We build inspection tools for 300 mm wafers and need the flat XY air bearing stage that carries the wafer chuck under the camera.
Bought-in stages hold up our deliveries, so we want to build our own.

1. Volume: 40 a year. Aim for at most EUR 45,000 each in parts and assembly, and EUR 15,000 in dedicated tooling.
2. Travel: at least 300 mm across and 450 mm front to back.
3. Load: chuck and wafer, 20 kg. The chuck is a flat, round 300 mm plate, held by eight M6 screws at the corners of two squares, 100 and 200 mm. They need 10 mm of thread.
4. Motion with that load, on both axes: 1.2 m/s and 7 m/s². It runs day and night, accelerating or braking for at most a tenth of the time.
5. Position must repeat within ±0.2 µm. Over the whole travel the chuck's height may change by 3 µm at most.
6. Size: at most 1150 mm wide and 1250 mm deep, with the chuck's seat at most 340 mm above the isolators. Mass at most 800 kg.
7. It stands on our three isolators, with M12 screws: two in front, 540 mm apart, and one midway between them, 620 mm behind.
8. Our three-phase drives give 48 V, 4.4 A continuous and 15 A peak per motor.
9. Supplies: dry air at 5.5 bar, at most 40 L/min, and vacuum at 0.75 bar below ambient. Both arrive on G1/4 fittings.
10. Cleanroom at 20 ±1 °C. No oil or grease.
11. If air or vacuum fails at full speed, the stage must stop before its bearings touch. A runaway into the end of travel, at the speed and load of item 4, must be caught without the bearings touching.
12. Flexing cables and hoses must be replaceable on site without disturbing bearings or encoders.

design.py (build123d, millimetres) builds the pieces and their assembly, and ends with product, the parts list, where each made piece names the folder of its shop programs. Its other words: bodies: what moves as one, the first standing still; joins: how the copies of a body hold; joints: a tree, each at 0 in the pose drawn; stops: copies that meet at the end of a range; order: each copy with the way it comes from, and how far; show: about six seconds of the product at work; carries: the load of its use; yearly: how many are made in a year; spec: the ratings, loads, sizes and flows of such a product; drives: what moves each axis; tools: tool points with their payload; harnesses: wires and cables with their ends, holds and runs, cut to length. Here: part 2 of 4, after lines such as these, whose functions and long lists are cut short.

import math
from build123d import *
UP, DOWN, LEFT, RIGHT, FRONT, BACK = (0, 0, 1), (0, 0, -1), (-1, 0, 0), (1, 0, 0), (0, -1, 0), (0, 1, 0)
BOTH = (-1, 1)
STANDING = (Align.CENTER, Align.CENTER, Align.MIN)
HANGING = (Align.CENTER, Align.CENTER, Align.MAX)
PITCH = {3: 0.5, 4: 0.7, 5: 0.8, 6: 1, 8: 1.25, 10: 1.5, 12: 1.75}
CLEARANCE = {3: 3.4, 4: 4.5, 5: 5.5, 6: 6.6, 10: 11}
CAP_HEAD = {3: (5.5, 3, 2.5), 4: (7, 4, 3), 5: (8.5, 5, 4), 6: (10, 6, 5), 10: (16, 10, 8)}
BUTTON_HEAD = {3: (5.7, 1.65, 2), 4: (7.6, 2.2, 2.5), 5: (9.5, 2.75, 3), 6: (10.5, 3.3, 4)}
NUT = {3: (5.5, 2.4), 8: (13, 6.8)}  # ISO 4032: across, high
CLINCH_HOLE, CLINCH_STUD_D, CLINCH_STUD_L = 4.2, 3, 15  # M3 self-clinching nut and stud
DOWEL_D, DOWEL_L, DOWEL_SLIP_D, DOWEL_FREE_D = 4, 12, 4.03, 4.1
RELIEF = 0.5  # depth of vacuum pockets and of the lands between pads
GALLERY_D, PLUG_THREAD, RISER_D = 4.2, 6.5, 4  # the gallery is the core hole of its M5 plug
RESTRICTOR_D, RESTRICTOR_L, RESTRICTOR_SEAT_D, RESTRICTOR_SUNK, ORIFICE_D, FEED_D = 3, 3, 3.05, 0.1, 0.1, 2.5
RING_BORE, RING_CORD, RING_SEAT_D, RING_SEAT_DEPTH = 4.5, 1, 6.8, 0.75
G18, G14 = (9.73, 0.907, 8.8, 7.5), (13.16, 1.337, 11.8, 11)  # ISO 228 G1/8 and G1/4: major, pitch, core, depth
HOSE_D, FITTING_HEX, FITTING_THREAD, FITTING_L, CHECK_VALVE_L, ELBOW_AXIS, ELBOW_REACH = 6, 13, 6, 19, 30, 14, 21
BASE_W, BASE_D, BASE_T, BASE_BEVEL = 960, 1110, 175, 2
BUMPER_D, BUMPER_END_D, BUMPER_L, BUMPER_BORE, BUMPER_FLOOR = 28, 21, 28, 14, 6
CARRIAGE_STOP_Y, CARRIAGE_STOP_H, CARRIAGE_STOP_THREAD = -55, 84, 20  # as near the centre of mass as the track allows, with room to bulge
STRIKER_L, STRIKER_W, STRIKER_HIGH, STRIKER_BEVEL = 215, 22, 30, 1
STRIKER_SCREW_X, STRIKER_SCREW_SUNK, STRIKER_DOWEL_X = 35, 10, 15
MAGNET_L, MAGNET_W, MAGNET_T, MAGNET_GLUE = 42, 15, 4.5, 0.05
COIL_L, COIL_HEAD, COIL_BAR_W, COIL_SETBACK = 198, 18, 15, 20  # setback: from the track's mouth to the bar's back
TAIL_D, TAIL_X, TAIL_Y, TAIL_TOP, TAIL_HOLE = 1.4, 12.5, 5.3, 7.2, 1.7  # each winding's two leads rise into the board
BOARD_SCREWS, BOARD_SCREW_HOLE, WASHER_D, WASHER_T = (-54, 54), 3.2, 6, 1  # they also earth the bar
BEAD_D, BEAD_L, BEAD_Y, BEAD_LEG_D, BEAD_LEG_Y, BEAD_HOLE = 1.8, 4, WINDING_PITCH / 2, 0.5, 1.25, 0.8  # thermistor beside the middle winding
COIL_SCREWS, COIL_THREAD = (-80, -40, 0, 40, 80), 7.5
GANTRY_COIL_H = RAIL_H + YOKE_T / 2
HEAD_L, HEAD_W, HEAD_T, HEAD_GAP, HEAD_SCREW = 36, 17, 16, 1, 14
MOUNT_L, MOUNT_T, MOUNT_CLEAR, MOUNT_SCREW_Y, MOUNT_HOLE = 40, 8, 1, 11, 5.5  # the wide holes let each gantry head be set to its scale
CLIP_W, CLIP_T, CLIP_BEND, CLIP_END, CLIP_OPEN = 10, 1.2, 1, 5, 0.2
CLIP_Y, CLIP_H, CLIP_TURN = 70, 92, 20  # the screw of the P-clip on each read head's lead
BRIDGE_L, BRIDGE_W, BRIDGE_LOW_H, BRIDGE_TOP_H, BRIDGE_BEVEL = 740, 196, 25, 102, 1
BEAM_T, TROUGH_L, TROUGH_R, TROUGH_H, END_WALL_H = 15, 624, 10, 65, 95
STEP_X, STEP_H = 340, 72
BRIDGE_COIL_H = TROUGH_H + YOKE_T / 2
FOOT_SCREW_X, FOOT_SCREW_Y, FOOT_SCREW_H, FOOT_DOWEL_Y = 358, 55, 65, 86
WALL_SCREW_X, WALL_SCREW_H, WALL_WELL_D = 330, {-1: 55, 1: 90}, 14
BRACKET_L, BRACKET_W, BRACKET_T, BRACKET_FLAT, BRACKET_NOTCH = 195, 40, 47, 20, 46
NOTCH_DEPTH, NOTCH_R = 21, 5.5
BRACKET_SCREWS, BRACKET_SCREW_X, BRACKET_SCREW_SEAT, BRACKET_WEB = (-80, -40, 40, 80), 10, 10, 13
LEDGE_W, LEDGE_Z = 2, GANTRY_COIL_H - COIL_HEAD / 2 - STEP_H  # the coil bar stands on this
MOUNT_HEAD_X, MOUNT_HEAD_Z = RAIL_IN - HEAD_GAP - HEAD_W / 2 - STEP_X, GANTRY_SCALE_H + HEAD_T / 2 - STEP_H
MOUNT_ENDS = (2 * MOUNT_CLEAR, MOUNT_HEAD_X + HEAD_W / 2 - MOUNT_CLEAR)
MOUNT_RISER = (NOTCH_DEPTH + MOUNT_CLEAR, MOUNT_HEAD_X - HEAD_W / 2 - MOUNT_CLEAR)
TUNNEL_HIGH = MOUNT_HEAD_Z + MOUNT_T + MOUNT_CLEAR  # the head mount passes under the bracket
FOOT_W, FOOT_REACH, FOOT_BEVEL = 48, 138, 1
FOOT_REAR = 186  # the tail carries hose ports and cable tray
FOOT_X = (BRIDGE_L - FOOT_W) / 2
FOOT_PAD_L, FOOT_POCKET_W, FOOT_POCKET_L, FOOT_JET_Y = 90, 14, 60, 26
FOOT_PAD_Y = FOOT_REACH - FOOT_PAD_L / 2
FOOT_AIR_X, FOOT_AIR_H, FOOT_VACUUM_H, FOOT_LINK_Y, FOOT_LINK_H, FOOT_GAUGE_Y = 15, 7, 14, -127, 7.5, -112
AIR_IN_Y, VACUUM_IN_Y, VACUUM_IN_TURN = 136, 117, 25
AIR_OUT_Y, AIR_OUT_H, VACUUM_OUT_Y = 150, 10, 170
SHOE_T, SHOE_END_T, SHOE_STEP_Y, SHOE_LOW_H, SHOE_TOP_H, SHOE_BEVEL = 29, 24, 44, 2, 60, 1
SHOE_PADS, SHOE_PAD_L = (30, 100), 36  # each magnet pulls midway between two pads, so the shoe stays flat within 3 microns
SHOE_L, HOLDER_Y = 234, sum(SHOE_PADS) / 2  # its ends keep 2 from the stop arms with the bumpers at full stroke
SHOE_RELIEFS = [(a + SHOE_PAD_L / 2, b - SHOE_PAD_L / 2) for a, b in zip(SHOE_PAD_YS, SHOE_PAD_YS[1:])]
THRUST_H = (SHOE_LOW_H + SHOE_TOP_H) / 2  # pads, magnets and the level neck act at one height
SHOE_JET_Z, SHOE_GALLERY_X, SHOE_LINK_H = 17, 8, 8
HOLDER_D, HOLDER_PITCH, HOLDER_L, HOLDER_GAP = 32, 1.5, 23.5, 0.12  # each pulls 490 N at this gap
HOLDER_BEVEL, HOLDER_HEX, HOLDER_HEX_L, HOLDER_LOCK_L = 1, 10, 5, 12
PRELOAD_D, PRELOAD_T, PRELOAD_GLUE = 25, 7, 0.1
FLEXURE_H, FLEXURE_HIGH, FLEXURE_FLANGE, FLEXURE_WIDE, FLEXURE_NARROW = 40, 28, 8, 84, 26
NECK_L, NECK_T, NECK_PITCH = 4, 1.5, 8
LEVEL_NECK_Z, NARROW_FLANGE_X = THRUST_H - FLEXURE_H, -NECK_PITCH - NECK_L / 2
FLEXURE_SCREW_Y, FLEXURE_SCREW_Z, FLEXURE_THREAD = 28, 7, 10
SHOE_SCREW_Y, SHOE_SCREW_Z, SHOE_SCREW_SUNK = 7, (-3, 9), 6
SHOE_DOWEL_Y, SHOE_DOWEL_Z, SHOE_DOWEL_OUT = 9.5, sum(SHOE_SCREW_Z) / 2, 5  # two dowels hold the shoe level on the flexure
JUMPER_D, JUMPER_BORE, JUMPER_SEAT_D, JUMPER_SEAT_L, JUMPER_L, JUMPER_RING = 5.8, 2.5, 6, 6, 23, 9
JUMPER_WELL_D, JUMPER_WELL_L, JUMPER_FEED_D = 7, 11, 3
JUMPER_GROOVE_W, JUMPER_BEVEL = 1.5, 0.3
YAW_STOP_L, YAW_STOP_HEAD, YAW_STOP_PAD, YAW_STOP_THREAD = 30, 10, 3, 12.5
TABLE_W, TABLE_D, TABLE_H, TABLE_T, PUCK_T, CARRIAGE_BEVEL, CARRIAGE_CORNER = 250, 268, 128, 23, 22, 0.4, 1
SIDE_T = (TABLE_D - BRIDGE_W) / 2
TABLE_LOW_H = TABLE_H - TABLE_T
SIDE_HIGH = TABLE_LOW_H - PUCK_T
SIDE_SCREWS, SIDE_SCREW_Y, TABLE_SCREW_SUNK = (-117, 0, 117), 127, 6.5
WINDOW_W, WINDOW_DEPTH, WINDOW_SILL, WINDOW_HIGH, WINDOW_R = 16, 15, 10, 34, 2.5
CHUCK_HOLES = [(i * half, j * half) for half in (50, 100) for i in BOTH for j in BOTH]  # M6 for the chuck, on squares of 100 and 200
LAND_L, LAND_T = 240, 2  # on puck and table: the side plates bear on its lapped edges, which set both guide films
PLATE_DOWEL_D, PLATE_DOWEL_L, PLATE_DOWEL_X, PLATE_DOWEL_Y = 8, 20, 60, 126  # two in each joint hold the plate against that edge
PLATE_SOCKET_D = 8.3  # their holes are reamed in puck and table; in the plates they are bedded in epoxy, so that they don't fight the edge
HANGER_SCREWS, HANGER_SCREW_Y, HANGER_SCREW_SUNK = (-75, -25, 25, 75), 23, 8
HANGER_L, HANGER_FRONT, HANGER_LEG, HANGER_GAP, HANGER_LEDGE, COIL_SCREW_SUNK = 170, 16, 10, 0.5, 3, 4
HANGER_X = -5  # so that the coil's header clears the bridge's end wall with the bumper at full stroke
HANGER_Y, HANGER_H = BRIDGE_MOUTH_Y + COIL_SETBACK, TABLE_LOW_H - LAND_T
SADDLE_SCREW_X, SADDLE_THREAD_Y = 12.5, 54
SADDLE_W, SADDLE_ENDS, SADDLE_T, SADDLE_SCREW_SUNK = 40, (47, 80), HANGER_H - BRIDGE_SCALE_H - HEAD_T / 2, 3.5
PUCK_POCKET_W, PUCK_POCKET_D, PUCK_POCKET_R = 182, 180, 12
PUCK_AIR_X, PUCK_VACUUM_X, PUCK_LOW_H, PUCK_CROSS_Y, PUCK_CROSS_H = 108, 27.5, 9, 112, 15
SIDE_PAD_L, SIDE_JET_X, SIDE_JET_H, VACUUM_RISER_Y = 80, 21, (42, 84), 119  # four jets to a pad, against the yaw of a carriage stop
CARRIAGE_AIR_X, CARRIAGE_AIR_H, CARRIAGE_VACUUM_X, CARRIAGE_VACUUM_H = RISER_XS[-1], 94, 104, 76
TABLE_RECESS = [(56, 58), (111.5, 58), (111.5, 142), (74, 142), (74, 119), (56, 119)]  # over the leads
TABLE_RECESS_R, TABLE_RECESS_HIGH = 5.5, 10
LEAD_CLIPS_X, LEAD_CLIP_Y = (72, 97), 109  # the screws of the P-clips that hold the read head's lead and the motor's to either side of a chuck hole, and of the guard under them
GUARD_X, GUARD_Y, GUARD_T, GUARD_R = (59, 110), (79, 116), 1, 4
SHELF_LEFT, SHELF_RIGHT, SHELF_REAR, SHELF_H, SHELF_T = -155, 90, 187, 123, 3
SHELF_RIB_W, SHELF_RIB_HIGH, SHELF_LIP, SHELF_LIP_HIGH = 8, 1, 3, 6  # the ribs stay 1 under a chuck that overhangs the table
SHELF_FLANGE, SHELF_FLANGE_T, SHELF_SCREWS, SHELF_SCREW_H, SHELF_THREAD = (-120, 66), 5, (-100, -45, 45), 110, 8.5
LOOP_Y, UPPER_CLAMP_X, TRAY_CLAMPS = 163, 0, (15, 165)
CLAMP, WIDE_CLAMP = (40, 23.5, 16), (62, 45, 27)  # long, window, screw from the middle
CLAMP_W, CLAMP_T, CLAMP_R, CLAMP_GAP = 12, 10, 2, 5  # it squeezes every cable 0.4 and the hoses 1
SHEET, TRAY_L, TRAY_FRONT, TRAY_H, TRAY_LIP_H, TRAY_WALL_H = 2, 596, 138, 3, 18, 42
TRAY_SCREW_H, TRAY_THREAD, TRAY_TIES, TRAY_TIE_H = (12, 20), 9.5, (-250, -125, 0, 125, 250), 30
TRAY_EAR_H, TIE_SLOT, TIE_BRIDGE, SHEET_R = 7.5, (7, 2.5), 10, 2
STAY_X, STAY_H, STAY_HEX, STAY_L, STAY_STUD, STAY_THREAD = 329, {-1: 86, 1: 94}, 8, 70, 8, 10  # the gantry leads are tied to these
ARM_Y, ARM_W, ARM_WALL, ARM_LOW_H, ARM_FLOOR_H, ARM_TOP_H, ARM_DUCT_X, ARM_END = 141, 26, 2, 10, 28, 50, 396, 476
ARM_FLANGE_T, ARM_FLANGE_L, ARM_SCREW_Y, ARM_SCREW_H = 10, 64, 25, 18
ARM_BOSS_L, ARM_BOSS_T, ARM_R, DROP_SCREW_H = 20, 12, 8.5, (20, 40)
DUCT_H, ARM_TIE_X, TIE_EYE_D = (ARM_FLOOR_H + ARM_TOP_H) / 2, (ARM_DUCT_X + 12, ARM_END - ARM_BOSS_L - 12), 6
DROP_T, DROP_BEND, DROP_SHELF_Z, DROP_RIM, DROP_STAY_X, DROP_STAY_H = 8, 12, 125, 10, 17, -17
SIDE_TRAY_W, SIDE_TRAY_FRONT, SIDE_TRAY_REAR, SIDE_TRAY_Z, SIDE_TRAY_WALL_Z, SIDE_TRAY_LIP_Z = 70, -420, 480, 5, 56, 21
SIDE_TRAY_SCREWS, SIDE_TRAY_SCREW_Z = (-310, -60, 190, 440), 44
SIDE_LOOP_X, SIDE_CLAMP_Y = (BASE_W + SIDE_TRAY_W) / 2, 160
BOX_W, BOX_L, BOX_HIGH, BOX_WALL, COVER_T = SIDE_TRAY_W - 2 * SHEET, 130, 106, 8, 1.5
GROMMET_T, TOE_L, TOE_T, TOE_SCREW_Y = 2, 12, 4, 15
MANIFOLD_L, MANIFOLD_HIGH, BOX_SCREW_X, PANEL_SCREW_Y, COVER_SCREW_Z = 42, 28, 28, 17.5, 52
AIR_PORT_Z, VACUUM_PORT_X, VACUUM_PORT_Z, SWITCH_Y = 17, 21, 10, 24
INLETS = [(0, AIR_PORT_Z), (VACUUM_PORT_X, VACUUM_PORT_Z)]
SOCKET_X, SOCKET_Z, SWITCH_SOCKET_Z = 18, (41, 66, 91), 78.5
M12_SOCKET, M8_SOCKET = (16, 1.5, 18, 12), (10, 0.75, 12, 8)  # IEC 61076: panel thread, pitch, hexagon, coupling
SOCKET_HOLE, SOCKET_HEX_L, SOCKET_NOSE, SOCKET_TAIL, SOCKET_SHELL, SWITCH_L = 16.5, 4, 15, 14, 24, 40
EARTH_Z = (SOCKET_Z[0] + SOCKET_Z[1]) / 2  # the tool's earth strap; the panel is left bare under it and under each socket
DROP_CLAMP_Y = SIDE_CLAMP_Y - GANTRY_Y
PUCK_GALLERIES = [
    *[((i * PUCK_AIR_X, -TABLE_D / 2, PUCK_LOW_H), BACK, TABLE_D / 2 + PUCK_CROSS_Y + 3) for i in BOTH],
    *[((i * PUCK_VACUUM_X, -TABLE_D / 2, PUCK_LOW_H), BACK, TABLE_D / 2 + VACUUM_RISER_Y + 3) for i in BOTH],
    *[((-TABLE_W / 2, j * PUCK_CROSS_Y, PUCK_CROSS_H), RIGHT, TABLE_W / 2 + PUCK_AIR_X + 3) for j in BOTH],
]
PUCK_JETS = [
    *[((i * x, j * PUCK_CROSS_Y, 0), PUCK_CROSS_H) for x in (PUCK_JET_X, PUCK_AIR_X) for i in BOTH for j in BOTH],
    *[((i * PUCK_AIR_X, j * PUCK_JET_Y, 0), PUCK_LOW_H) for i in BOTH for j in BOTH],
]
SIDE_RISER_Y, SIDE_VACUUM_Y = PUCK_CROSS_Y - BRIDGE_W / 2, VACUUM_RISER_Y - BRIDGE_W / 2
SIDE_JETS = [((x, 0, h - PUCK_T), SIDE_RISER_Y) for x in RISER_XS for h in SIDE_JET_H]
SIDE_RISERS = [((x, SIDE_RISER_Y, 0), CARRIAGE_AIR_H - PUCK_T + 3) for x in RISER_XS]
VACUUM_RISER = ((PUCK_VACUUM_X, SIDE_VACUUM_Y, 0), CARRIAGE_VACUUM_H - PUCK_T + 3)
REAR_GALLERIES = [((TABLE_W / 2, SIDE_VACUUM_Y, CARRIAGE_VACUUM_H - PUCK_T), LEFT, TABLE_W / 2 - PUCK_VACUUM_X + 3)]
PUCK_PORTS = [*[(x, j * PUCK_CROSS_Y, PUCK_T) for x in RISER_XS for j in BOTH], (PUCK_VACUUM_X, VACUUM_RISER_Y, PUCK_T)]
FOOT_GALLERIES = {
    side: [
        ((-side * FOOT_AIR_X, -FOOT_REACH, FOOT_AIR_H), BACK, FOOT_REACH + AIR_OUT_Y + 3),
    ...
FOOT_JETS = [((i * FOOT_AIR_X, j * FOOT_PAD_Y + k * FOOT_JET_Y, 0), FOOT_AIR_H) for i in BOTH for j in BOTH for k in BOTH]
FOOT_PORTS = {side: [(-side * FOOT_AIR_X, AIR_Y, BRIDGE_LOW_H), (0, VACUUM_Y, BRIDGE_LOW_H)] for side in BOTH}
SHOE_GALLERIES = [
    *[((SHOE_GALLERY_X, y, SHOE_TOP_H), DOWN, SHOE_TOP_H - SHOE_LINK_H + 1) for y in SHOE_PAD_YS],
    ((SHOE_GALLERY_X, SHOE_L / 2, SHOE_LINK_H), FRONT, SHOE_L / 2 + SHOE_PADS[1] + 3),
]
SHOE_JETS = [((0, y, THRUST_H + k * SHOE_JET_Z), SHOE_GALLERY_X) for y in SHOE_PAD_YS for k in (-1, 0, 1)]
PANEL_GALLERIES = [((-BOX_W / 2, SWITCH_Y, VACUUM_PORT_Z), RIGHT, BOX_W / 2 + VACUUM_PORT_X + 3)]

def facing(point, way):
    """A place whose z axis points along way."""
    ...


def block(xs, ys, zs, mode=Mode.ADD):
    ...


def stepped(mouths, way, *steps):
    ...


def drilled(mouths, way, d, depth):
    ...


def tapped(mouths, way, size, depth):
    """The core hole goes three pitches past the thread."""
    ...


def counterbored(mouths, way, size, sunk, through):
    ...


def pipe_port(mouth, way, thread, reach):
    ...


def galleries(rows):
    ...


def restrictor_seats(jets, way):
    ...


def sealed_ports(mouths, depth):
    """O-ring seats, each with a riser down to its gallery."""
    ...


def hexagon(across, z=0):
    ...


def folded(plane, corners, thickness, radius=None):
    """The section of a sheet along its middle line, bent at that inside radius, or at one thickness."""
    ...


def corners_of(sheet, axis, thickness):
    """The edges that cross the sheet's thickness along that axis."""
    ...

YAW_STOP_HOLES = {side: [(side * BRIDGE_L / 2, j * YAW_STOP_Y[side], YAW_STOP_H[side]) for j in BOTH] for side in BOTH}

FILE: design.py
def foot(side):
    """Two vacuum-preloaded lift pads on z = 0."""
    inner, outward = -side * FOOT_W / 2, (side, 0, 0)
    with BuildPart() as bar:
        block((-FOOT_W / 2, FOOT_W / 2), (-FOOT_REACH, FOOT_REAR), (0, BRIDGE_LOW_H))
        chamfer(bar.edges().filter_by(Axis.Z), FOOT_BEVEL)
        block((-FOOT_W, FOOT_W), (FOOT_PAD_L - FOOT_REACH, FOOT_REACH - FOOT_PAD_L), (0, RELIEF), Mode.SUBTRACT)
        block((-FOOT_W, FOOT_W), (FOOT_REACH, FOOT_REAR), (0, RELIEF), Mode.SUBTRACT)
        with BuildSketch():
            with GridLocations(0, 2 * FOOT_PAD_Y, 1, 2):
                SlotOverall(FOOT_POCKET_L, FOOT_POCKET_W, rotation=90)
        extrude(amount=RELIEF, mode=Mode.SUBTRACT)
        galleries(FOOT_GALLERIES[side])
        restrictor_seats(FOOT_JETS, UP)
        drilled([(0, j * FOOT_PAD_Y, 0) for j in BOTH], UP, 3, FOOT_VACUUM_H)
        for mouth, h in zip(FOOT_PORTS[side], (FOOT_AIR_H, FOOT_VACUUM_H)):
            sealed_ports([mouth], BRIDGE_LOW_H - h)
        tapped([(side * (FOOT_SCREW_X - FOOT_X), j * FOOT_SCREW_Y, BRIDGE_LOW_H) for j in BOTH], DOWN, 6, 10.5)
        tapped([(side * (WALL_SCREW_X - FOOT_X), 0, BRIDGE_LOW_H)], DOWN, 6, 10.5)
        drilled([(side * (FOOT_SCREW_X - FOOT_X), j * FOOT_DOWEL_Y, BRIDGE_LOW_H) for j in BOTH], DOWN, DOWEL_D, DOWEL_L / 2)
        tapped([(side * FOOT_AIR_X, FOOT_REAR, h) for h in TRAY_SCREW_H], FRONT, 4, TRAY_THREAD)
        if side > 0:  # supplies come in on top and go on to the carriage from the inner face
            pipe_port((-FOOT_AIR_X, AIR_IN_Y, BRIDGE_LOW_H), DOWN, G18, BRIDGE_LOW_H - FOOT_AIR_H + 1)
            pipe_port((0, VACUUM_IN_Y, BRIDGE_LOW_H), DOWN, G18, BRIDGE_LOW_H - FOOT_VACUUM_H + 3)
            pipe_port((inner, AIR_OUT_Y, AIR_OUT_H), outward, G18, FOOT_W / 2 - FOOT_AIR_X + 3)
            pipe_port((inner, VACUUM_OUT_Y, FOOT_VACUUM_H), outward, G18, FOOT_W / 2 + 3)
            tapped([(FOOT_W / 2, ARM_Y + j * ARM_SCREW_Y, ARM_SCREW_H) for j in BOTH], LEFT, 5, 11.5)
        else:  # the outer gallery feeds the shoe
            stepped([(-FOOT_W / 2, SHOE_PADS[0], SHOE_LINK_H)], RIGHT, (JUMPER_SEAT_D, JUMPER_SEAT_L), (JUMPER_FEED_D, FOOT_W / 2 - FOOT_AIR_X))
            tapped([(x + FOOT_X, y, h) for x, y, h in YAW_STOP_HOLES[side]], RIGHT, 8, YAW_STOP_THREAD)
    return bar.part


def make_left_foot():
    return foot(-1)


def make_right_foot():
    return foot(1)


def make_motor_bracket():
    """Inner face on x = 0, against the bridge's shoulder; coil face toward +x."""
    toe = BRACKET_W + LEDGE_W
    with BuildPart() as bracket:
        with BuildSketch(Plane.XZ):
            Polygon((0, 0), (BRACKET_W, 0), (BRACKET_W, BRACKET_T), (BRACKET_W - BRACKET_FLAT, BRACKET_T), (0, BRIDGE_TOP_H - STEP_H), align=None)
            Rectangle(toe, LEDGE_Z, align=Align.MIN)
        extrude(amount=BRACKET_L / 2, both=True)
        with BuildSketch():
            RectangleRounded(2 * NOTCH_DEPTH, BRACKET_NOTCH, NOTCH_R)
        extrude(amount=BRACKET_T, mode=Mode.SUBTRACT)
        block((0, toe), (-BRACKET_NOTCH / 2, BRACKET_NOTCH / 2), (0, TUNNEL_HIGH), Mode.SUBTRACT)
        counterbored([(BRACKET_SCREW_X, y, BRACKET_T) for y in BRACKET_SCREWS], DOWN, 6, BRACKET_T - BRACKET_SCREW_SEAT, BRACKET_T)
        counterbored([(0, y, GANTRY_COIL_H - STEP_H) for y in COIL_SCREWS], RIGHT, 4, BRACKET_W - BRACKET_WEB, BRACKET_W)
        tapped([(toe, j * CLIP_Y, CLIP_H - STEP_H) for j in BOTH], LEFT, 4, 9)  # the rear one takes the P-clip
    return bracket.part


def make_head_mount():
    """A cranked slide, placed as the motor bracket is. Its tail is clamped to the bridge in the bracket's notch, where a key reaches it from above."""
    top, ys = MOUNT_HEAD_Z + MOUNT_T, (-MOUNT_L / 2, MOUNT_L / 2)
    with BuildPart() as mount:
        block(MOUNT_ENDS, ys, (0, top))
        block((0, MOUNT_RISER[0]), ys, (MOUNT_T, top), Mode.SUBTRACT)
        block((MOUNT_RISER[1], MOUNT_ENDS[1]), ys, (0, MOUNT_HEAD_Z), Mode.SUBTRACT)
        drilled([(BRACKET_SCREW_X, j * MOUNT_SCREW_Y, 0) for j in BOTH], UP, MOUNT_HOLE, MOUNT_T)
        drilled([(MOUNT_HEAD_X, j * HEAD_SCREW, top) for j in BOTH], DOWN, CLEARANCE[3], MOUNT_T)
    return mount.part


def make_flexure():
    """Stiff along the bridge. The upright neck, at the origin, frees yaw; the level one lets the shoe lie flat on its film."""
    with BuildPart() as flexure:
        with BuildSketch():
            with Locations(((NECK_L + FLEXURE_FLANGE) / 2, 0)):
                Rectangle(FLEXURE_FLANGE, FLEXURE_WIDE)
            with Locations((-NECK_L / 2, 0)):
                Rectangle(NECK_PITCH + FLEXURE_FLANGE, FLEXURE_NARROW, align=(Align.MAX, Align.CENTER))
            Rectangle(NECK_L, NECK_L + NECK_T)
            with GridLocations(0, NECK_L + NECK_T, 1, 2):
                Circle(NECK_L / 2, mode=Mode.SUBTRACT)
        extrude(amount=FLEXURE_HIGH / 2, both=True)
        with BuildSketch(Plane.XZ):
            with Locations(*[(-NECK_PITCH, LEVEL_NECK_Z + k * (FLEXURE_HIGH + NECK_T) / 2) for k in BOTH]):
                SlotOverall(FLEXURE_HIGH, NECK_L, rotation=90)
        extrude(amount=FLEXURE_NARROW / 2, both=True, mode=Mode.SUBTRACT)
        drilled([(NECK_L / 2, j * FLEXURE_SCREW_Y, k * FLEXURE_SCREW_Z) for j in BOTH for k in BOTH], RIGHT, CLEARANCE[5], FLEXURE_FLANGE)
        drilled([(NARROW_FLANGE_X, j * SHOE_SCREW_Y, z) for j in BOTH for z in SHOE_SCREW_Z], LEFT, 4, FLEXURE_FLANGE)
        drilled([(NARROW_FLANGE_X - FLEXURE_FLANGE, j * SHOE_DOWEL_Y, SHOE_DOWEL_Z) for j in BOTH], RIGHT, DOWEL_SLIP_D, SHOE_DOWEL_OUT + 0.5)
    return flexure.part


def make_guide_shoe():
    """Four guide pads on x = 0. The back is stepped, so that a spanner reaches each magnet's holder with the shoe afloat on its rail."""
    hs = (SHOE_LOW_H, SHOE_TOP_H)
    with BuildPart() as shoe:
        block((0, SHOE_T), (-SHOE_L / 2, SHOE_L / 2), hs)
        chamfer(shoe.edges().filter_by(Axis.X), SHOE_BEVEL)
        for ys in SHOE_RELIEFS:
            block((0, RELIEF), ys, hs, Mode.SUBTRACT)
        for j in BOTH:
            block((SHOE_END_T, SHOE_T), (j * SHOE_STEP_Y, j * SHOE_L), hs, Mode.SUBTRACT)
        galleries(SHOE_GALLERIES)
        restrictor_seats(SHOE_JETS, RIGHT)
        stepped([(SHOE_T, SHOE_PADS[0], SHOE_LINK_H)], LEFT, (JUMPER_WELL_D, JUMPER_WELL_L), (JUMPER_SEAT_D, JUMPER_WELL_L + JUMPER_SEAT_L), (JUMPER_FEED_D, SHOE_T - SHOE_GALLERY_X))
        drilled([(0, j * HOLDER_Y, THRUST_H) for j in BOTH], RIGHT, HOLDER_D, SHOE_END_T)
        drilled([(SHOE_END_T / 2, j * HOLDER_Y, SHOE_TOP_H) for j in BOTH], DOWN, 5, SHOE_TOP_H - THRUST_H)
        counterbored([(0, j * SHOE_SCREW_Y, FLEXURE_H + z) for j in BOTH for z in SHOE_SCREW_Z], RIGHT, 4, SHOE_SCREW_SUNK, SHOE_T)
        drilled([(SHOE_T, j * SHOE_DOWEL_Y, FLEXURE_H + SHOE_DOWEL_Z) for j in BOTH], LEFT, DOWEL_D, DOWEL_L - SHOE_DOWEL_OUT)
    return shoe.part


def make_magnet_holder():
    """A threaded steel pot, open at z = 0. Its depth behind the pads sets the preload; a nylon-tipped screw locks it."""
    with BuildPart() as holder:
        Cylinder(HOLDER_D / 2, HOLDER_L, align=STANDING)
        chamfer(holder.edges().filter_by(GeomType.CIRCLE), HOLDER_BEVEL)
        extrude(hexagon(HOLDER_HEX, HOLDER_L), HOLDER_HEX_L)
        drilled([(0, 0, 0)], UP, PRELOAD_D + 2 * PRELOAD_GLUE, PRELOAD_T + PRELOAD_GLUE)
    return holder.part


def make_air_jumper():
    """Floats in two O-rings and takes air across the flexure."""
    with BuildPart() as jumper:
        Cylinder(JUMPER_D / 2, JUMPER_L)
        chamfer(jumper.edges().filter_by(GeomType.CIRCLE), JUMPER_BEVEL)
        with BuildSketch(Plane.XZ):
            with Locations(*[(RING_BORE / 2, k * JUMPER_RING) for k in BOTH]):
                Rectangle(RING_CORD, JUMPER_GROOVE_W, align=(Align.MIN, Align.CENTER))
        revolve(axis=Axis.Z, mode=Mode.SUBTRACT)
        Hole(JUMPER_BORE / 2)
    return jumper.part


# ---- Carriage

SADDLE_HOLES = [(i * SADDLE_SCREW_X, SADDLE_THREAD_Y) for i in BOTH]
HANGER_HOLES = [*[(x, HANGER_SCREW_Y) for x in HANGER_SCREWS], *SADDLE_HOLES]
PLATE_DOWELS = [(i * PLATE_DOWEL_X, j * PLATE_DOWEL_Y) for j in BOTH for i in BOTH]


def make_puck():
    """A pressurised land round a vacuum pocket, on z = 0."""
    with BuildPart() as puck:
        Box(TABLE_W, TABLE_D, PUCK_T, align=STANDING)
        chamfer(puck.edges().filter_by(Axis.Z), CARRIAGE_CORNER)
        chamfer(puck.edges().group_by(Axis.Z)[-1], CARRIAGE_BEVEL)
        Box(LAND_L, BRIDGE_W, PUCK_T + LAND_T, align=STANDING)
        chamfer(puck.edges().group_by(Axis.Z)[-1], CARRIAGE_BEVEL)
        with BuildSketch():
            RectangleRounded(PUCK_POCKET_W, PUCK_POCKET_D, PUCK_POCKET_R)
        extrude(amount=RELIEF, mode=Mode.SUBTRACT)
        galleries(PUCK_GALLERIES)
        restrictor_seats(PUCK_JETS, UP)
        drilled([(i * PUCK_VACUUM_X, 0, 0) for i in BOTH], UP, RISER_D, PUCK_LOW_H)
        sealed_ports(PUCK_PORTS[:-1], PUCK_T - PUCK_CROSS_H)
        sealed_ports(PUCK_PORTS[-1:], PUCK_T - PUCK_LOW_H)
        tapped([(x, j * SIDE_SCREW_Y, PUCK_T) for x in SIDE_SCREWS for j in BOTH], DOWN, 5, 12)
        drilled([(x, y, PUCK_T) for x, y in PLATE_DOWELS], DOWN, PLATE_DOWEL_D, PLATE_DOWEL_L / 2)
    return puck.part


def side_plate(fed):
    """Two guide pads on y = 0, outer face toward +y. The rear one takes the carriage's air and vacuum, and carries the lead guard."""
    with BuildPart() as plate:
        Box(TABLE_W, SIDE_T, SIDE_HIGH, align=(Align.CENTER, Align.MIN, Align.MIN))
        chamfer(plate.edges().filter_by(Axis.Z).group_by(Axis.Y)[-1], CARRIAGE_CORNER)
        block((SIDE_PAD_L - TABLE_W / 2, TABLE_W / 2 - SIDE_PAD_L), (0, RELIEF), (0, SIDE_HIGH), Mode.SUBTRACT)
        with BuildSketch(Plane.XZ.offset(-SIDE_T)):  # screw windows, the outer two open at the corners
            with Locations((0, WINDOW_SILL + WINDOW_HIGH / 2)):
                RectangleRounded(WINDOW_W, WINDOW_HIGH, WINDOW_R)
                with GridLocations(TABLE_W, 0, 2, 1):
                    RectangleRounded(2 * WINDOW_W, WINDOW_HIGH, WINDOW_R)
        extrude(amount=WINDOW_DEPTH, mode=Mode.SUBTRACT)
        drilled([(x, SIDE_SCREW_Y - BRIDGE_W / 2, 0) for x in SIDE_SCREWS], UP, CLEARANCE[5], WINDOW_SILL)
        # The core holes of the table's threads run on into the windows, and let a long key down to the screws there
        stepped([(x, SIDE_SCREW_Y - BRIDGE_W / 2, SIDE_HIGH) for x in SIDE_SCREWS], DOWN, (6, 15), (6 - PITCH[6], SIDE_HIGH - WINDOW_SILL - WINDOW_HIGH))
        for z, way, depth in ((0, UP, PLATE_DOWEL_L / 2 + 1), (SIDE_HIGH, DOWN, PLATE_DOWEL_L / 2)):
            drilled([(i * PLATE_DOWEL_X, PLATE_DOWEL_Y - BRIDGE_W / 2, z) for i in BOTH], way, PLATE_SOCKET_D, depth)
        for mouth, length in [*SIDE_RISERS, VACUUM_RISER] if fed else SIDE_RISERS:
            drilled([mouth], UP, GALLERY_D, length)
        restrictor_seats(SIDE_JETS, BACK)
        if fed:
            galleries(REAR_GALLERIES)
            pipe_port((CARRIAGE_AIR_X, SIDE_T, CARRIAGE_AIR_H - PUCK_T), FRONT, G18, SIDE_T - SIDE_RISER_Y + 3)
            pipe_port((CARRIAGE_VACUUM_X, SIDE_T, CARRIAGE_VACUUM_H - PUCK_T), FRONT, G18, SIDE_T - SIDE_VACUUM_Y)
            tapped([(x, LEAD_CLIP_Y - BRIDGE_W / 2, SIDE_HIGH) for x in LEAD_CLIPS_X], DOWN, 4, 10)
    return plate.part


def make_front_plate():
    return side_plate(fed=False)


def make_rear_plate():
    return side_plate(fed=True)

def make_table():
    """Seats on the two side plates alone. Coil hanger, saddle and striker hang from its land, and touch nothing else of the carriage."""
    with BuildPart() as table:
        Box(TABLE_W, TABLE_D, TABLE_T, align=STANDING)
        chamfer(table.edges().filter_by(Axis.Z), CARRIAGE_CORNER)
        chamfer(table.edges().filter_by(Plane.XY), CARRIAGE_BEVEL)
        Box(LAND_L, BRIDGE_W, LAND_T, align=HANGING)
        chamfer(table.edges().group_by(Axis.Z)[0], CARRIAGE_BEVEL)
        with BuildSketch(Plane.XY.offset(-LAND_T)) as recess:
            Polygon(*TABLE_RECESS, align=None)
            fillet(recess.vertices(), TABLE_RECESS_R)
        extrude(amount=LAND_T + TABLE_RECESS_HIGH, mode=Mode.SUBTRACT)
        tapped([(x, LEAD_CLIP_Y, TABLE_RECESS_HIGH) for x in LEAD_CLIPS_X], UP, 4, 6.5)
        drilled([(x, y, 0) for x, y in PLATE_DOWELS], UP, PLATE_DOWEL_D, PLATE_DOWEL_L / 2 + 1)
        counterbored([(x, j * SIDE_SCREW_Y, TABLE_T) for x in SIDE_SCREWS for j in BOTH], DOWN, 6, TABLE_SCREW_SUNK, TABLE_T)
        counterbored([(x, y, TABLE_T) for x, y in HANGER_HOLES], DOWN, 5, HANGER_SCREW_SUNK, TABLE_T + LAND_T)
        tapped([(x, y, TABLE_T) for x, y in CHUCK_HOLES], DOWN, 6, 12)
        tapped([(x, TABLE_D / 2, SHELF_SCREW_H - TABLE_LOW_H) for x in SHELF_SCREWS], FRONT, 4, SHELF_THREAD)
        tapped([(i * STRIKER_SCREW_X, CARRIAGE_STOP_Y, -LAND_T) for i in BOTH], UP, 6, 12)
        drilled([(i * STRIKER_DOWEL_X, CARRIAGE_STOP_Y, -LAND_T) for i in BOTH], UP, DOWEL_SLIP_D, DOWEL_L / 2 + 1)
    return table.part


def make_striker():
    """Hangs under z = 0, and meets a bumper with each end."""
    with BuildPart() as striker:
        Box(STRIKER_L, STRIKER_W, STRIKER_HIGH, align=HANGING)
        chamfer(striker.edges().filter_by(Axis.Z), STRIKER_BEVEL)
        counterbored([(i * STRIKER_SCREW_X, 0, -STRIKER_HIGH) for i in BOTH], UP, 6, STRIKER_SCREW_SUNK, STRIKER_HIGH)
        drilled([(i * STRIKER_DOWEL_X, 0, 0) for i in BOTH], DOWN, DOWEL_D, DOWEL_L / 2)
    return striker.part


HANGER_COIL_Z = BRIDGE_COIL_H - HANGER_H
HANGER_GROOVE = (HANGER_COIL_Z - COIL_HEAD / 2, HANGER_COIL_Z + COIL_HEAD / 2 + HANGER_GAP)


def make_coil_hanger():
    """Hangs under z = 0; the coil bar stands on the groove's lower wall, and lies against its floor on y = 0."""
    with BuildPart() as hanger:
        block((-HANGER_L / 2, HANGER_L / 2), (HANGER_FRONT - HANGER_Y, HANGER_LEG), (HANGER_GROOVE[0] - HANGER_LEDGE, 0))
        block((-HANGER_L, HANGER_L), (HANGER_FRONT - HANGER_Y, 0), HANGER_GROOVE, Mode.SUBTRACT)
        counterbored([(x, HANGER_LEG, HANGER_COIL_Z) for x in COIL_SCREWS], FRONT, 4, COIL_SCREW_SUNK, HANGER_LEG)
        tapped([(x - HANGER_X, HANGER_SCREW_Y - HANGER_Y, 0) for x in HANGER_SCREWS], DOWN, 5, 10)
    return hanger.part


CARRIAGE_HEAD_Y = BRIDGE_W / 2 - BEAM_T - HEAD_GAP - HEAD_W / 2


def make_saddle():
    """Hangs under the table's land, z = 0, and carries the read head. The play of its two screws sets the head's gap."""
    with BuildPart() as saddle:
        block((-SADDLE_W / 2, SADDLE_W / 2), SADDLE_ENDS, (-SADDLE_T, 0))
        counterbored([(i * HEAD_SCREW, CARRIAGE_HEAD_Y, 0) for i in BOTH], DOWN, 3, SADDLE_SCREW_SUNK, SADDLE_T)
        drilled([(x, y, 0) for x, y in SADDLE_HOLES], DOWN, 5, SADDLE_T)
    return saddle.part


# ---- Cable ways


def make_lead_guard():
    """Lies on the rear plate under the two P-clips, and keeps the leads off the bridge's rear beam."""
    with BuildPart() as guard:
        block(GUARD_X, GUARD_Y, (0, GUARD_T))
        fillet(guard.edges().filter_by(Axis.Z), GUARD_R)
        drilled([(x, LEAD_CLIP_Y, 0) for x in LEAD_CLIPS_X], UP, CLEARANCE[4], GUARD_T)
    return guard.part


def make_cable_bracket():
    """An upturned channel. Back on y = 0, against the table; the loop is clamped under its roof, z = 0."""
    depth, top = SHELF_REAR - TABLE_D / 2, SHELF_T + SHELF_RIB_HIGH
    with BuildPart() as bracket:
        block((SHELF_LEFT, SHELF_RIGHT), (0, depth), (-SHELF_LIP_HIGH, top))
        block((SHELF_LEFT + SHELF_RIB_W, SHELF_RIGHT - SHELF_RIB_W), (0, depth), (SHELF_T, top), Mode.SUBTRACT)
        block((SHELF_LEFT, SHELF_RIGHT), (SHELF_FLANGE_T, depth - SHELF_LIP), (-SHELF_LIP_HIGH, 0), Mode.SUBTRACT)
        block(SHELF_FLANGE, (0, SHELF_FLANGE_T), (TABLE_LOW_H - SHELF_H, 0))
        drilled([(x, 0, SHELF_SCREW_H - SHELF_H) for x in SHELF_SCREWS], BACK, CLEARANCE[4], SHELF_FLANGE_T)
        drilled([(UPPER_CLAMP_X, LOOP_Y - TABLE_D / 2 + j * CLAMP[2], 0) for j in BOTH], UP, 3, SHELF_T)
    return bracket.part


def loop_clamp(length, window, screw):
    """A bar that presses the flat loop onto z = 0; the lines run along y."""
    with BuildPart() as clamp:
        Box(length, CLAMP_W, CLAMP_T, align=STANDING)
        fillet(clamp.edges().filter_by(Axis.Z), CLAMP_R)
        Box(window, CLAMP_W, CLAMP_GAP, align=STANDING, mode=Mode.SUBTRACT)
        drilled([(i * screw, 0, 0) for i in BOTH], UP, CLEARANCE[3], CLAMP_T)
    return clamp.part


def make_loop_clamp():
    return loop_clamp(*CLAMP)


def make_wide_loop_clamp():
    return loop_clamp(*WIDE_CLAMP)


TRAY_LIP_Y = TRAY_FRONT - FOOT_REAR + SHEET / 2
BRIDGE_TRAY_SECTION = [(TRAY_LIP_Y, TRAY_LIP_H), (TRAY_LIP_Y, TRAY_H + SHEET / 2), (SHEET / 2, TRAY_H + SHEET / 2), (SHEET / 2, TRAY_WALL_H)]


def make_bridge_tray():
    """The rear wall's inside is y = 0; its ears reach behind the feet."""
    section = folded(Plane.YZ, BRIDGE_TRAY_SECTION, SHEET)
    with BuildPart() as tray:
        extrude(section, TRAY_L / 2, both=True)
        block((-BRIDGE_L / 2, BRIDGE_L / 2), (0, SHEET), (TRAY_EAR_H, BRIDGE_LOW_H))
        fillet([edge for edge in corners_of(tray, Axis.Y, SHEET) if edge.center().Z > TRAY_EAR_H or abs(edge.center().X) > TRAY_L / 2], SHEET_R)
        drilled([(side * (FOOT_X + FOOT_AIR_X), 0, h) for side in BOTH for h in TRAY_SCREW_H], BACK, CLEARANCE[4], SHEET)
        drilled([(x, LOOP_Y - FOOT_REAR + j * CLAMP[2], TRAY_H) for x in TRAY_CLAMPS for j in BOTH], UP, CLINCH_STUD_D, SHEET)  # flush studs, as the granite lies close below
        with BuildSketch(Plane.XZ):  # slots for cable ties
            with Locations(*[(x, TRAY_TIE_H + k * TIE_BRIDGE / 2) for x in TRAY_TIES for k in BOTH]):
                SlotOverall(*TIE_SLOT)
        extrude(amount=-SHEET, mode=Mode.SUBTRACT)
    return tray.part


def make_cable_arm():
    """Flange on x = 0, against the right foot; an open duct leads out through the arch. Ties through its eyes pull the cables onto its floor."""
    end, duct = ARM_END - BRIDGE_L / 2, ARM_DUCT_X - BRIDGE_L / 2
    with BuildPart() as arm:
        with BuildSketch(Plane.XY.offset(ARM_LOW_H)) as plan:
            Rectangle(end, ARM_W, align=(Align.MIN, Align.CENTER))
            Rectangle(ARM_FLANGE_T, ARM_FLANGE_L, align=(Align.MIN, Align.CENTER))
            with Locations((end, -ARM_W / 2)):
                Rectangle(ARM_BOSS_L, ARM_BOSS_T, align=Align.MAX)
            fillet([v for v in plan.vertices() if 0 < v.X < end - 1 and abs(abs(v.Y) - ARM_W / 2) < 0.1], ARM_R)
        extrude(amount=ARM_TOP_H - ARM_LOW_H)
        block((0, duct), (-ARM_FLANGE_L, ARM_FLANGE_L), (ARM_FLOOR_H, ARM_TOP_H), Mode.SUBTRACT)
        block((0, end), (ARM_WALL - ARM_W / 2, ARM_W / 2 - ARM_WALL), (ARM_FLOOR_H, ARM_TOP_H), Mode.SUBTRACT)
        drilled([(x - BRIDGE_L / 2, -ARM_W / 2, DUCT_H) for x in ARM_TIE_X], BACK, TIE_EYE_D, ARM_W)
        drilled([(0, j * ARM_SCREW_Y, ARM_SCREW_H) for j in BOTH], RIGHT, CLEARANCE[5], ARM_FLANGE_T)
        tapped([(end - ARM_BOSS_L / 2, -ARM_W / 2 - ARM_BOSS_T, h) for h in DROP_SCREW_H], BACK, 4, 8.5)
    return arm.part


DROP_Y, DROP_SHELF_H = ARM_Y - ARM_W / 2 - ARM_BOSS_T, DROP_SHELF_Z - BASE_T
DROP_SECTION = [(-DROP_T / 2, ARM_TOP_H), (-DROP_T / 2, DROP_SHELF_H - DROP_T / 2), (DROP_CLAMP_Y - DROP_Y + DROP_RIM, DROP_SHELF_H - DROP_T / 2)]


def make_drop_bracket():
    """Hangs from the arm past the slab's edge; its shelf carries the gantry loop's moving end. Inside face on y = 0."""
    tab = ARM_END - ARM_BOSS_L - SIDE_LOOP_X
    section = folded(Plane.YZ, DROP_SECTION, DROP_T, DROP_BEND)
    with BuildPart() as bracket:
        extrude(section, BOX_W / 2, both=True)
        block((tab, 0), (-DROP_T, 0), (ARM_LOW_H, ARM_TOP_H))
        fillet([edge for edge in corners_of(bracket, Axis.Y, DROP_T) if edge.center().Z > 0], SHEET_R)
        fillet(corners_of(bracket, Axis.Z, DROP_T).group_by(Axis.Y)[-1], SHEET_R)
        drilled([(tab + ARM_BOSS_L / 2, 0, h) for h in DROP_SCREW_H], FRONT, CLEARANCE[4], DROP_T)
        drilled([(DROP_STAY_X, 0, DROP_STAY_H)], FRONT, 5, DROP_T)
        drilled([(i * WIDE_CLAMP[2], DROP_CLAMP_Y - DROP_Y, DROP_SHELF_H) for i in BOTH], DOWN, 3, DROP_T)
    return bracket.part


ENTRY_Y = SIDE_TRAY_FRONT + BOX_L - BOX_WALL
BOX_WALLS_Y = (SIDE_TRAY_FRONT + BOX_WALL / 2, ENTRY_Y + BOX_WALL / 2)
PANEL_HOLES, TOE_HOLES = ([(i * BOX_SCREW_X, y, 0) for i in BOTH] for y in (SIDE_TRAY_FRONT + PANEL_SCREW_Y, ENTRY_Y + TOE_SCREW_Y))
CLINCH_HOLES = [*[(i * WIDE_CLAMP[2], SIDE_CLAMP_Y, 0) for i in BOTH], *TOE_HOLES]
SIDE_WALL_X = (SIDE_TRAY_W - SHEET) / 2
SIDE_TRAY_SECTION = [(-SIDE_WALL_X, SIDE_TRAY_WALL_Z - SIDE_TRAY_Z), (-SIDE_WALL_X, SHEET / 2), (SIDE_WALL_X, SHEET / 2), (SIDE_WALL_X, SIDE_TRAY_LIP_Z - SIDE_TRAY_Z)]


def make_side_tray():
    """Floor's underside on z = 0, the high wall toward -x."""
    section = folded(Plane.XZ.offset(-SIDE_TRAY_FRONT), SIDE_TRAY_SECTION, SHEET)
    with BuildPart() as tray:
        extrude(section, SIDE_TRAY_REAR - SIDE_TRAY_FRONT, dir=BACK)
        fillet([edge for edge in corners_of(tray, Axis.X, SHEET) if edge.center().Z > 3 * SHEET], SHEET_R)
        drilled([(-SIDE_TRAY_W / 2, y, SIDE_TRAY_SCREW_Z - SIDE_TRAY_Z) for y in SIDE_TRAY_SCREWS], RIGHT, CLEARANCE[6], SHEET)
        drilled(CLINCH_HOLES, UP, CLINCH_HOLE, SHEET)
        drilled(PANEL_HOLES, UP, CLEARANCE[3], SHEET)
    return tray.part


def box_wall(foot_l, foot_high):
    """An end wall of the box, with its foot toward +y and the threads for the cover."""
    Box(BOX_W, foot_l, BOX_HIGH, align=(Align.CENTER, Align.MIN, Align.MIN))
    chamfer(edges().filter_by(Axis.Y), SHEET)
    block((-BOX_W, BOX_W), (BOX_WALL, foot_l), (foot_high, BOX_HIGH), Mode.SUBTRACT)
    tapped([(0, BOX_WALL / 2, BOX_HIGH)], DOWN, 3, 6)
    tapped([(BOX_W / 2, BOX_WALL / 2, COVER_SCREW_Z)], LEFT, 3, 6)


def make_connector_panel():
    """The box's front wall, outside on y = 0. Its foot is the inlet manifold: the pressure switch stands on the air's passage, and a gallery under that leads to the vacuum switch."""
    with BuildPart() as panel:
        box_wall(MANIFOLD_L, MANIFOLD_HIGH)
        tapped([(i * BOX_SCREW_X, PANEL_SCREW_Y, 0) for i in BOTH], UP, 3, 7)
        drilled([(i * SOCKET_X, 0, z) for i in BOTH for z in SOCKET_Z], BACK, SOCKET_HOLE, BOX_WALL)
        drilled([(0, 0, SWITCH_SOCKET_Z)], BACK, M8_SOCKET[0], BOX_WALL)
        drilled([(0, 0, EARTH_Z)], BACK, 4, BOX_WALL)
        for x, z in INLETS:
            pipe_port((x, 0, z), BACK, G14, MANIFOLD_L)
        for x, z in [*INLETS, (-VACUUM_PORT_X, VACUUM_PORT_Z)]:
            pipe_port((x, MANIFOLD_L, z), FRONT, G18, MANIFOLD_L - SWITCH_Y + 3)
        pipe_port((0, SWITCH_Y, MANIFOLD_HIGH), DOWN, G18, MANIFOLD_HIGH - AIR_PORT_Z + 1)
        galleries(PANEL_GALLERIES)
    return panel.part


ENTRY_SLOT = (WIDE_CLAMP[1] + 2 * GROMMET_T, CLAMP_GAP + GROMMET_T)


def make_entry_plate():
    """The box's rear wall. Screwed down from above by its two toes, it presses the grommet onto the lines."""
    with BuildPart() as plate:
        box_wall(BOX_WALL + TOE_L, TOE_T)
        Box(ENTRY_SLOT[0], 2 * (BOX_WALL + TOE_L), ENTRY_SLOT[1], align=STANDING, mode=Mode.SUBTRACT)
        drilled([(i * BOX_SCREW_X, TOE_SCREW_Y, 0) for i in BOTH], UP, CLEARANCE[3], TOE_T)
    return plate.part


def make_entry_grommet():
    with BuildPart() as grommet:
        with BuildSketch(Plane.XZ):
            Rectangle(*ENTRY_SLOT, align=(Align.CENTER, Align.MIN))
            Rectangle(WIDE_CLAMP[1], CLAMP_GAP, align=(Align.CENTER, Align.MIN), mode=Mode.SUBTRACT)
        extrude(amount=-BOX_WALL)
    return grommet.part


COVER_X, COVER_Z, COVER_GAP = (BOX_W + COVER_T) / 2, BOX_HIGH + COVER_T / 2, 0.5
COVER_HEMS = [z - SIDE_TRAY_Z - SHEET + COVER_GAP for z in (SIDE_TRAY_WALL_Z, SIDE_TRAY_LIP_Z)]
COVER_SECTION = [(-COVER_X, COVER_HEMS[0]), (-COVER_X, COVER_Z), (COVER_X, COVER_Z), (COVER_X, COVER_HEMS[1])]


def make_box_cover():
    section = folded(Plane.XZ, COVER_SECTION, COVER_T)
    with BuildPart() as cover:
        extrude(section, BOX_L, dir=BACK)
        fillet([edge for edge in corners_of(cover, Axis.X, COVER_T) if edge.center().Z < COVER_SCREW_Z], SHEET_R)
        drilled([(0, y - SIDE_TRAY_FRONT, BOX_HIGH) for y in BOX_WALLS_Y], UP, CLEARANCE[3], COVER_T)
        drilled([(BOX_W / 2, y - SIDE_TRAY_FRONT, COVER_SCREW_Z) for y in BOX_WALLS_Y], RIGHT, CLEARANCE[3], COVER_T)
    return cover.part


# ---- Bought parts


def make_cap_screw(size, length):
    across, high, key = CAP_HEAD[size]
    with BuildPart() as screw:
        Cylinder(across / 2, high, align=STANDING)
        chamfer(screw.edges().sort_by(Axis.Z)[-1], size / 12)
        Cylinder(size / 2, length, align=HANGING)
        extrude(hexagon(key, high), -0.55 * high, mode=Mode.SUBTRACT)
    return screw.part


def make_button_screw(size, length):
    across, high, key = BUTTON_HEAD[size]
    with BuildPart() as screw:
        Cylinder(across / 2, high, align=STANDING)
        fillet(screw.edges().sort_by(Axis.Z)[-1], 0.8 * high)
        Cylinder(size / 2, length, align=HANGING)
        extrude(hexagon(key, high), -0.6 * high, mode=Mode.SUBTRACT)
    return screw.part


def make_set_screw(size, length, key):
    """ISO 4026. With thread sealant, it plugs a gallery."""
    with BuildPart() as screw:
        Cylinder(size / 2, length, align=HANGING)
        extrude(hexagon(key), -2, mode=Mode.SUBTRACT)
    return screw.part


def make_nut(size, across, high):
    with BuildPart() as nut:
        extrude(hexagon(across), high)
        Hole(size / 2)
    return nut.part


def make_yaw_stop_screw(pad):
    """A stop bolt, with a pad on its head."""
    with BuildPart() as screw:
        extrude(hexagon(NUT[8][0]), YAW_STOP_HEAD - YAW_STOP_PAD)
        Cylinder(pad / 2, YAW_STOP_HEAD, align=STANDING)
        Cylinder(4, YAW_STOP_L, align=HANGING)
    return screw.part


def make_washer(d=WASHER_D, thickness=WASHER_T, bore=BOARD_SCREW_HOLE):
    with BuildPart() as washer:
        Cylinder(d / 2, thickness, align=STANDING)
        Hole(bore / 2)
    return washer.part


def make_p_clip(bore, reach, hole):
    """The screw is on the z axis; the cable runs along y, toward -x from it."""
    axis, loop, bend, upper = bore / 2 + CLIP_T, (bore + CLIP_T) / 2, CLIP_BEND + CLIP_T / 2, 1.5 * CLIP_T + CLIP_OPEN
    fall = math.asin((axis - upper - bend) / (loop + bend))
    knee = (loop + bend) * math.cos(fall) - reach
    with BuildPart() as clip:
        with BuildLine(Plane.XZ) as band:
            Line((CLIP_END, CLIP_T / 2), (-reach, CLIP_T / 2))
            CenterArc((-reach, axis), loop, -90, -270 - math.degrees(fall))
            CenterArc((knee, upper + bend), bend, 180 - math.degrees(fall), 90 + math.degrees(fall))
            Line((knee, upper), (CLIP_END, upper))
        with BuildSketch(Plane((CLIP_END, 0, CLIP_T / 2), BACK, LEFT)):
            Rectangle(CLIP_W, CLIP_T)
        sweep(path=band.line)
        Hole(hole / 2)
        fillet(clip.edges().filter_by(Axis.Z).group_by(Axis.X)[-1], 0.4 * CLIP_W)
    return clip.part


def make_thermistor():
    """A glass bead on two legs."""
    with BuildPart() as thermistor:
        Cylinder(BEAD_D / 2, BEAD_L, rotation=(90, 0, 0))
        fillet(thermistor.edges().filter_by(GeomType.CIRCLE), 0.4)
        with GridLocations(0, 2 * BEAD_LEG_Y, 1, 2):
            Cylinder(BEAD_LEG_D / 2, TAIL_TOP, align=STANDING)
    return thermistor.part


def make_clinch_nut():
    with BuildPart() as nut:
        Cylinder(3.15, 1.5, align=STANDING)
        Cylinder(CLINCH_HOLE / 2, 0.9, align=HANGING)
        Hole(1.5)
    return nut.part


def make_cable_stay():
    with BuildPart() as stay:
        extrude(hexagon(STAY_HEX), STAY_L)
        Cylinder(2.5, STAY_STUD, align=HANGING)
        drilled([(0, 0, STAY_L)], DOWN, 5, STAY_THREAD)
    return stay.part


def make_round(d, length):
    """A dowel, a flush stud or a disc magnet."""
    with BuildPart() as piece:
        Cylinder(d / 2, length, align=STANDING)
        chamfer(piece.edges().filter_by(GeomType.CIRCLE), 0.2)
    return piece.part


def make_o_ring():
    with BuildPart() as ring:
        Torus((RING_BORE + RING_CORD) / 2, RING_CORD / 2)
    return ring.part


def make_restrictor():
    """A jewel orifice in a brass sleeve, bonded in; the bearing face is z = 0."""
    with BuildPart() as restrictor:
        with Locations((0, 0, RESTRICTOR_SUNK)):
            Cylinder(RESTRICTOR_D / 2, RESTRICTOR_L, align=STANDING)
        drilled([(0, 0, 0)], UP, ORIFICE_D, RESTRICTOR_L)
        drilled([(0, 0, RESTRICTOR_SUNK + 0.5)], UP, 1.5, RESTRICTOR_L)
    return restrictor.part


def make_track_magnet():
    with BuildPart() as magnet:
        Box(MAGNET_L, MAGNET_W, MAGNET_T, align=STANDING)
    return magnet.part


def make_bumper():
    """A profile damper: a hollow barrel, screwed down through its floor."""
    with BuildPart() as bumper:
        with BuildSketch(Plane.XZ):
            with BuildLine():
                ThreePointArc((BUMPER_END_D / 2, 0), (BUMPER_D / 2, BUMPER_L / 2), (BUMPER_END_D / 2, BUMPER_L))
                Polyline((BUMPER_END_D / 2, BUMPER_L), (0, BUMPER_L), (0, 0), (BUMPER_END_D / 2, 0))
            make_face()
        revolve(axis=Axis.Z)
        stepped([(0, 0, BUMPER_L)], DOWN, (BUMPER_BORE, BUMPER_L - BUMPER_FLOOR), (CLEARANCE[6], BUMPER_L))
    return bumper.part


def make_strip(length, width, thickness):
    """A scale or its guide, with its adhesive back on x = 0."""
    with BuildPart() as strip:
        Box(thickness, length, width, align=(Align.MAX, Align.CENTER, Align.CENTER))
    return strip.part


def make_read_head():
    """Looks along +x, and is tapped through; its cable plugs into an end."""
    with BuildPart() as head:
        Box(HEAD_W, HEAD_L, HEAD_T)
        chamfer(head.edges().filter_by(Axis.Z).group_by(Axis.X)[0], 2)
        block((HEAD_W / 2 - 0.3, HEAD_W / 2), (-7, 7), (-4, 4), Mode.SUBTRACT)
        drilled([(0, j * HEAD_SCREW, -HEAD_T / 2) for j in BOTH], UP, 3, HEAD_T)
    return head.part


def make_straight_fitting(length):
    with BuildPart() as fitting:
        extrude(hexagon(FITTING_HEX), 5)
        Cylinder(5.9, length - 2.5, align=STANDING)
        Cylinder(5, length, align=STANDING)
        Cylinder(G18[0] / 2, FITTING_THREAD, align=HANGING)
        Hole(2.25)
        drilled([(0, 0, length)], DOWN, HOSE_D + 0.2, 17)
    return fitting.part


def make_elbow_fitting():
    with BuildPart() as elbow:
        extrude(hexagon(FITTING_HEX), 5)
        Cylinder(6.4, ELBOW_AXIS + 6.4, align=STANDING)
        fillet(elbow.edges().sort_by(Axis.Z)[-1], 0.4)
        Cylinder(G18[0] / 2, FITTING_THREAD, align=HANGING)
        with Locations(facing((0, 0, ELBOW_AXIS), RIGHT)):
            Cylinder(5.9, ELBOW_REACH - 2.5, align=STANDING)
            Cylinder(5, ELBOW_REACH, align=STANDING)
        drilled([(0, 0, -FITTING_THREAD)], UP, GALLERY_D, FITTING_THREAD + ELBOW_AXIS + 3)
        drilled([(ELBOW_REACH, 0, ELBOW_AXIS)], LEFT, 4, ELBOW_REACH)
        drilled([(ELBOW_REACH, 0, ELBOW_AXIS)], LEFT, HOSE_D + 0.2, 17)
    return elbow.part


def make_socket(thread, pitch, across, coupling):
    """Panel face on z = 0, solder cups toward -z."""
    with BuildPart() as socket:
        extrude(hexagon(across), SOCKET_HEX_L)
        Cylinder(coupling / 2, SOCKET_NOSE, align=STANDING)
        Cylinder(thread / 2, BOX_WALL, align=HANGING)
        Cylinder(coupling / 2 - 0.5, SOCKET_TAIL, align=HANGING)
        drilled([(0, 0, SOCKET_NOSE)], DOWN, coupling - 2.5, 9)
    return socket.part
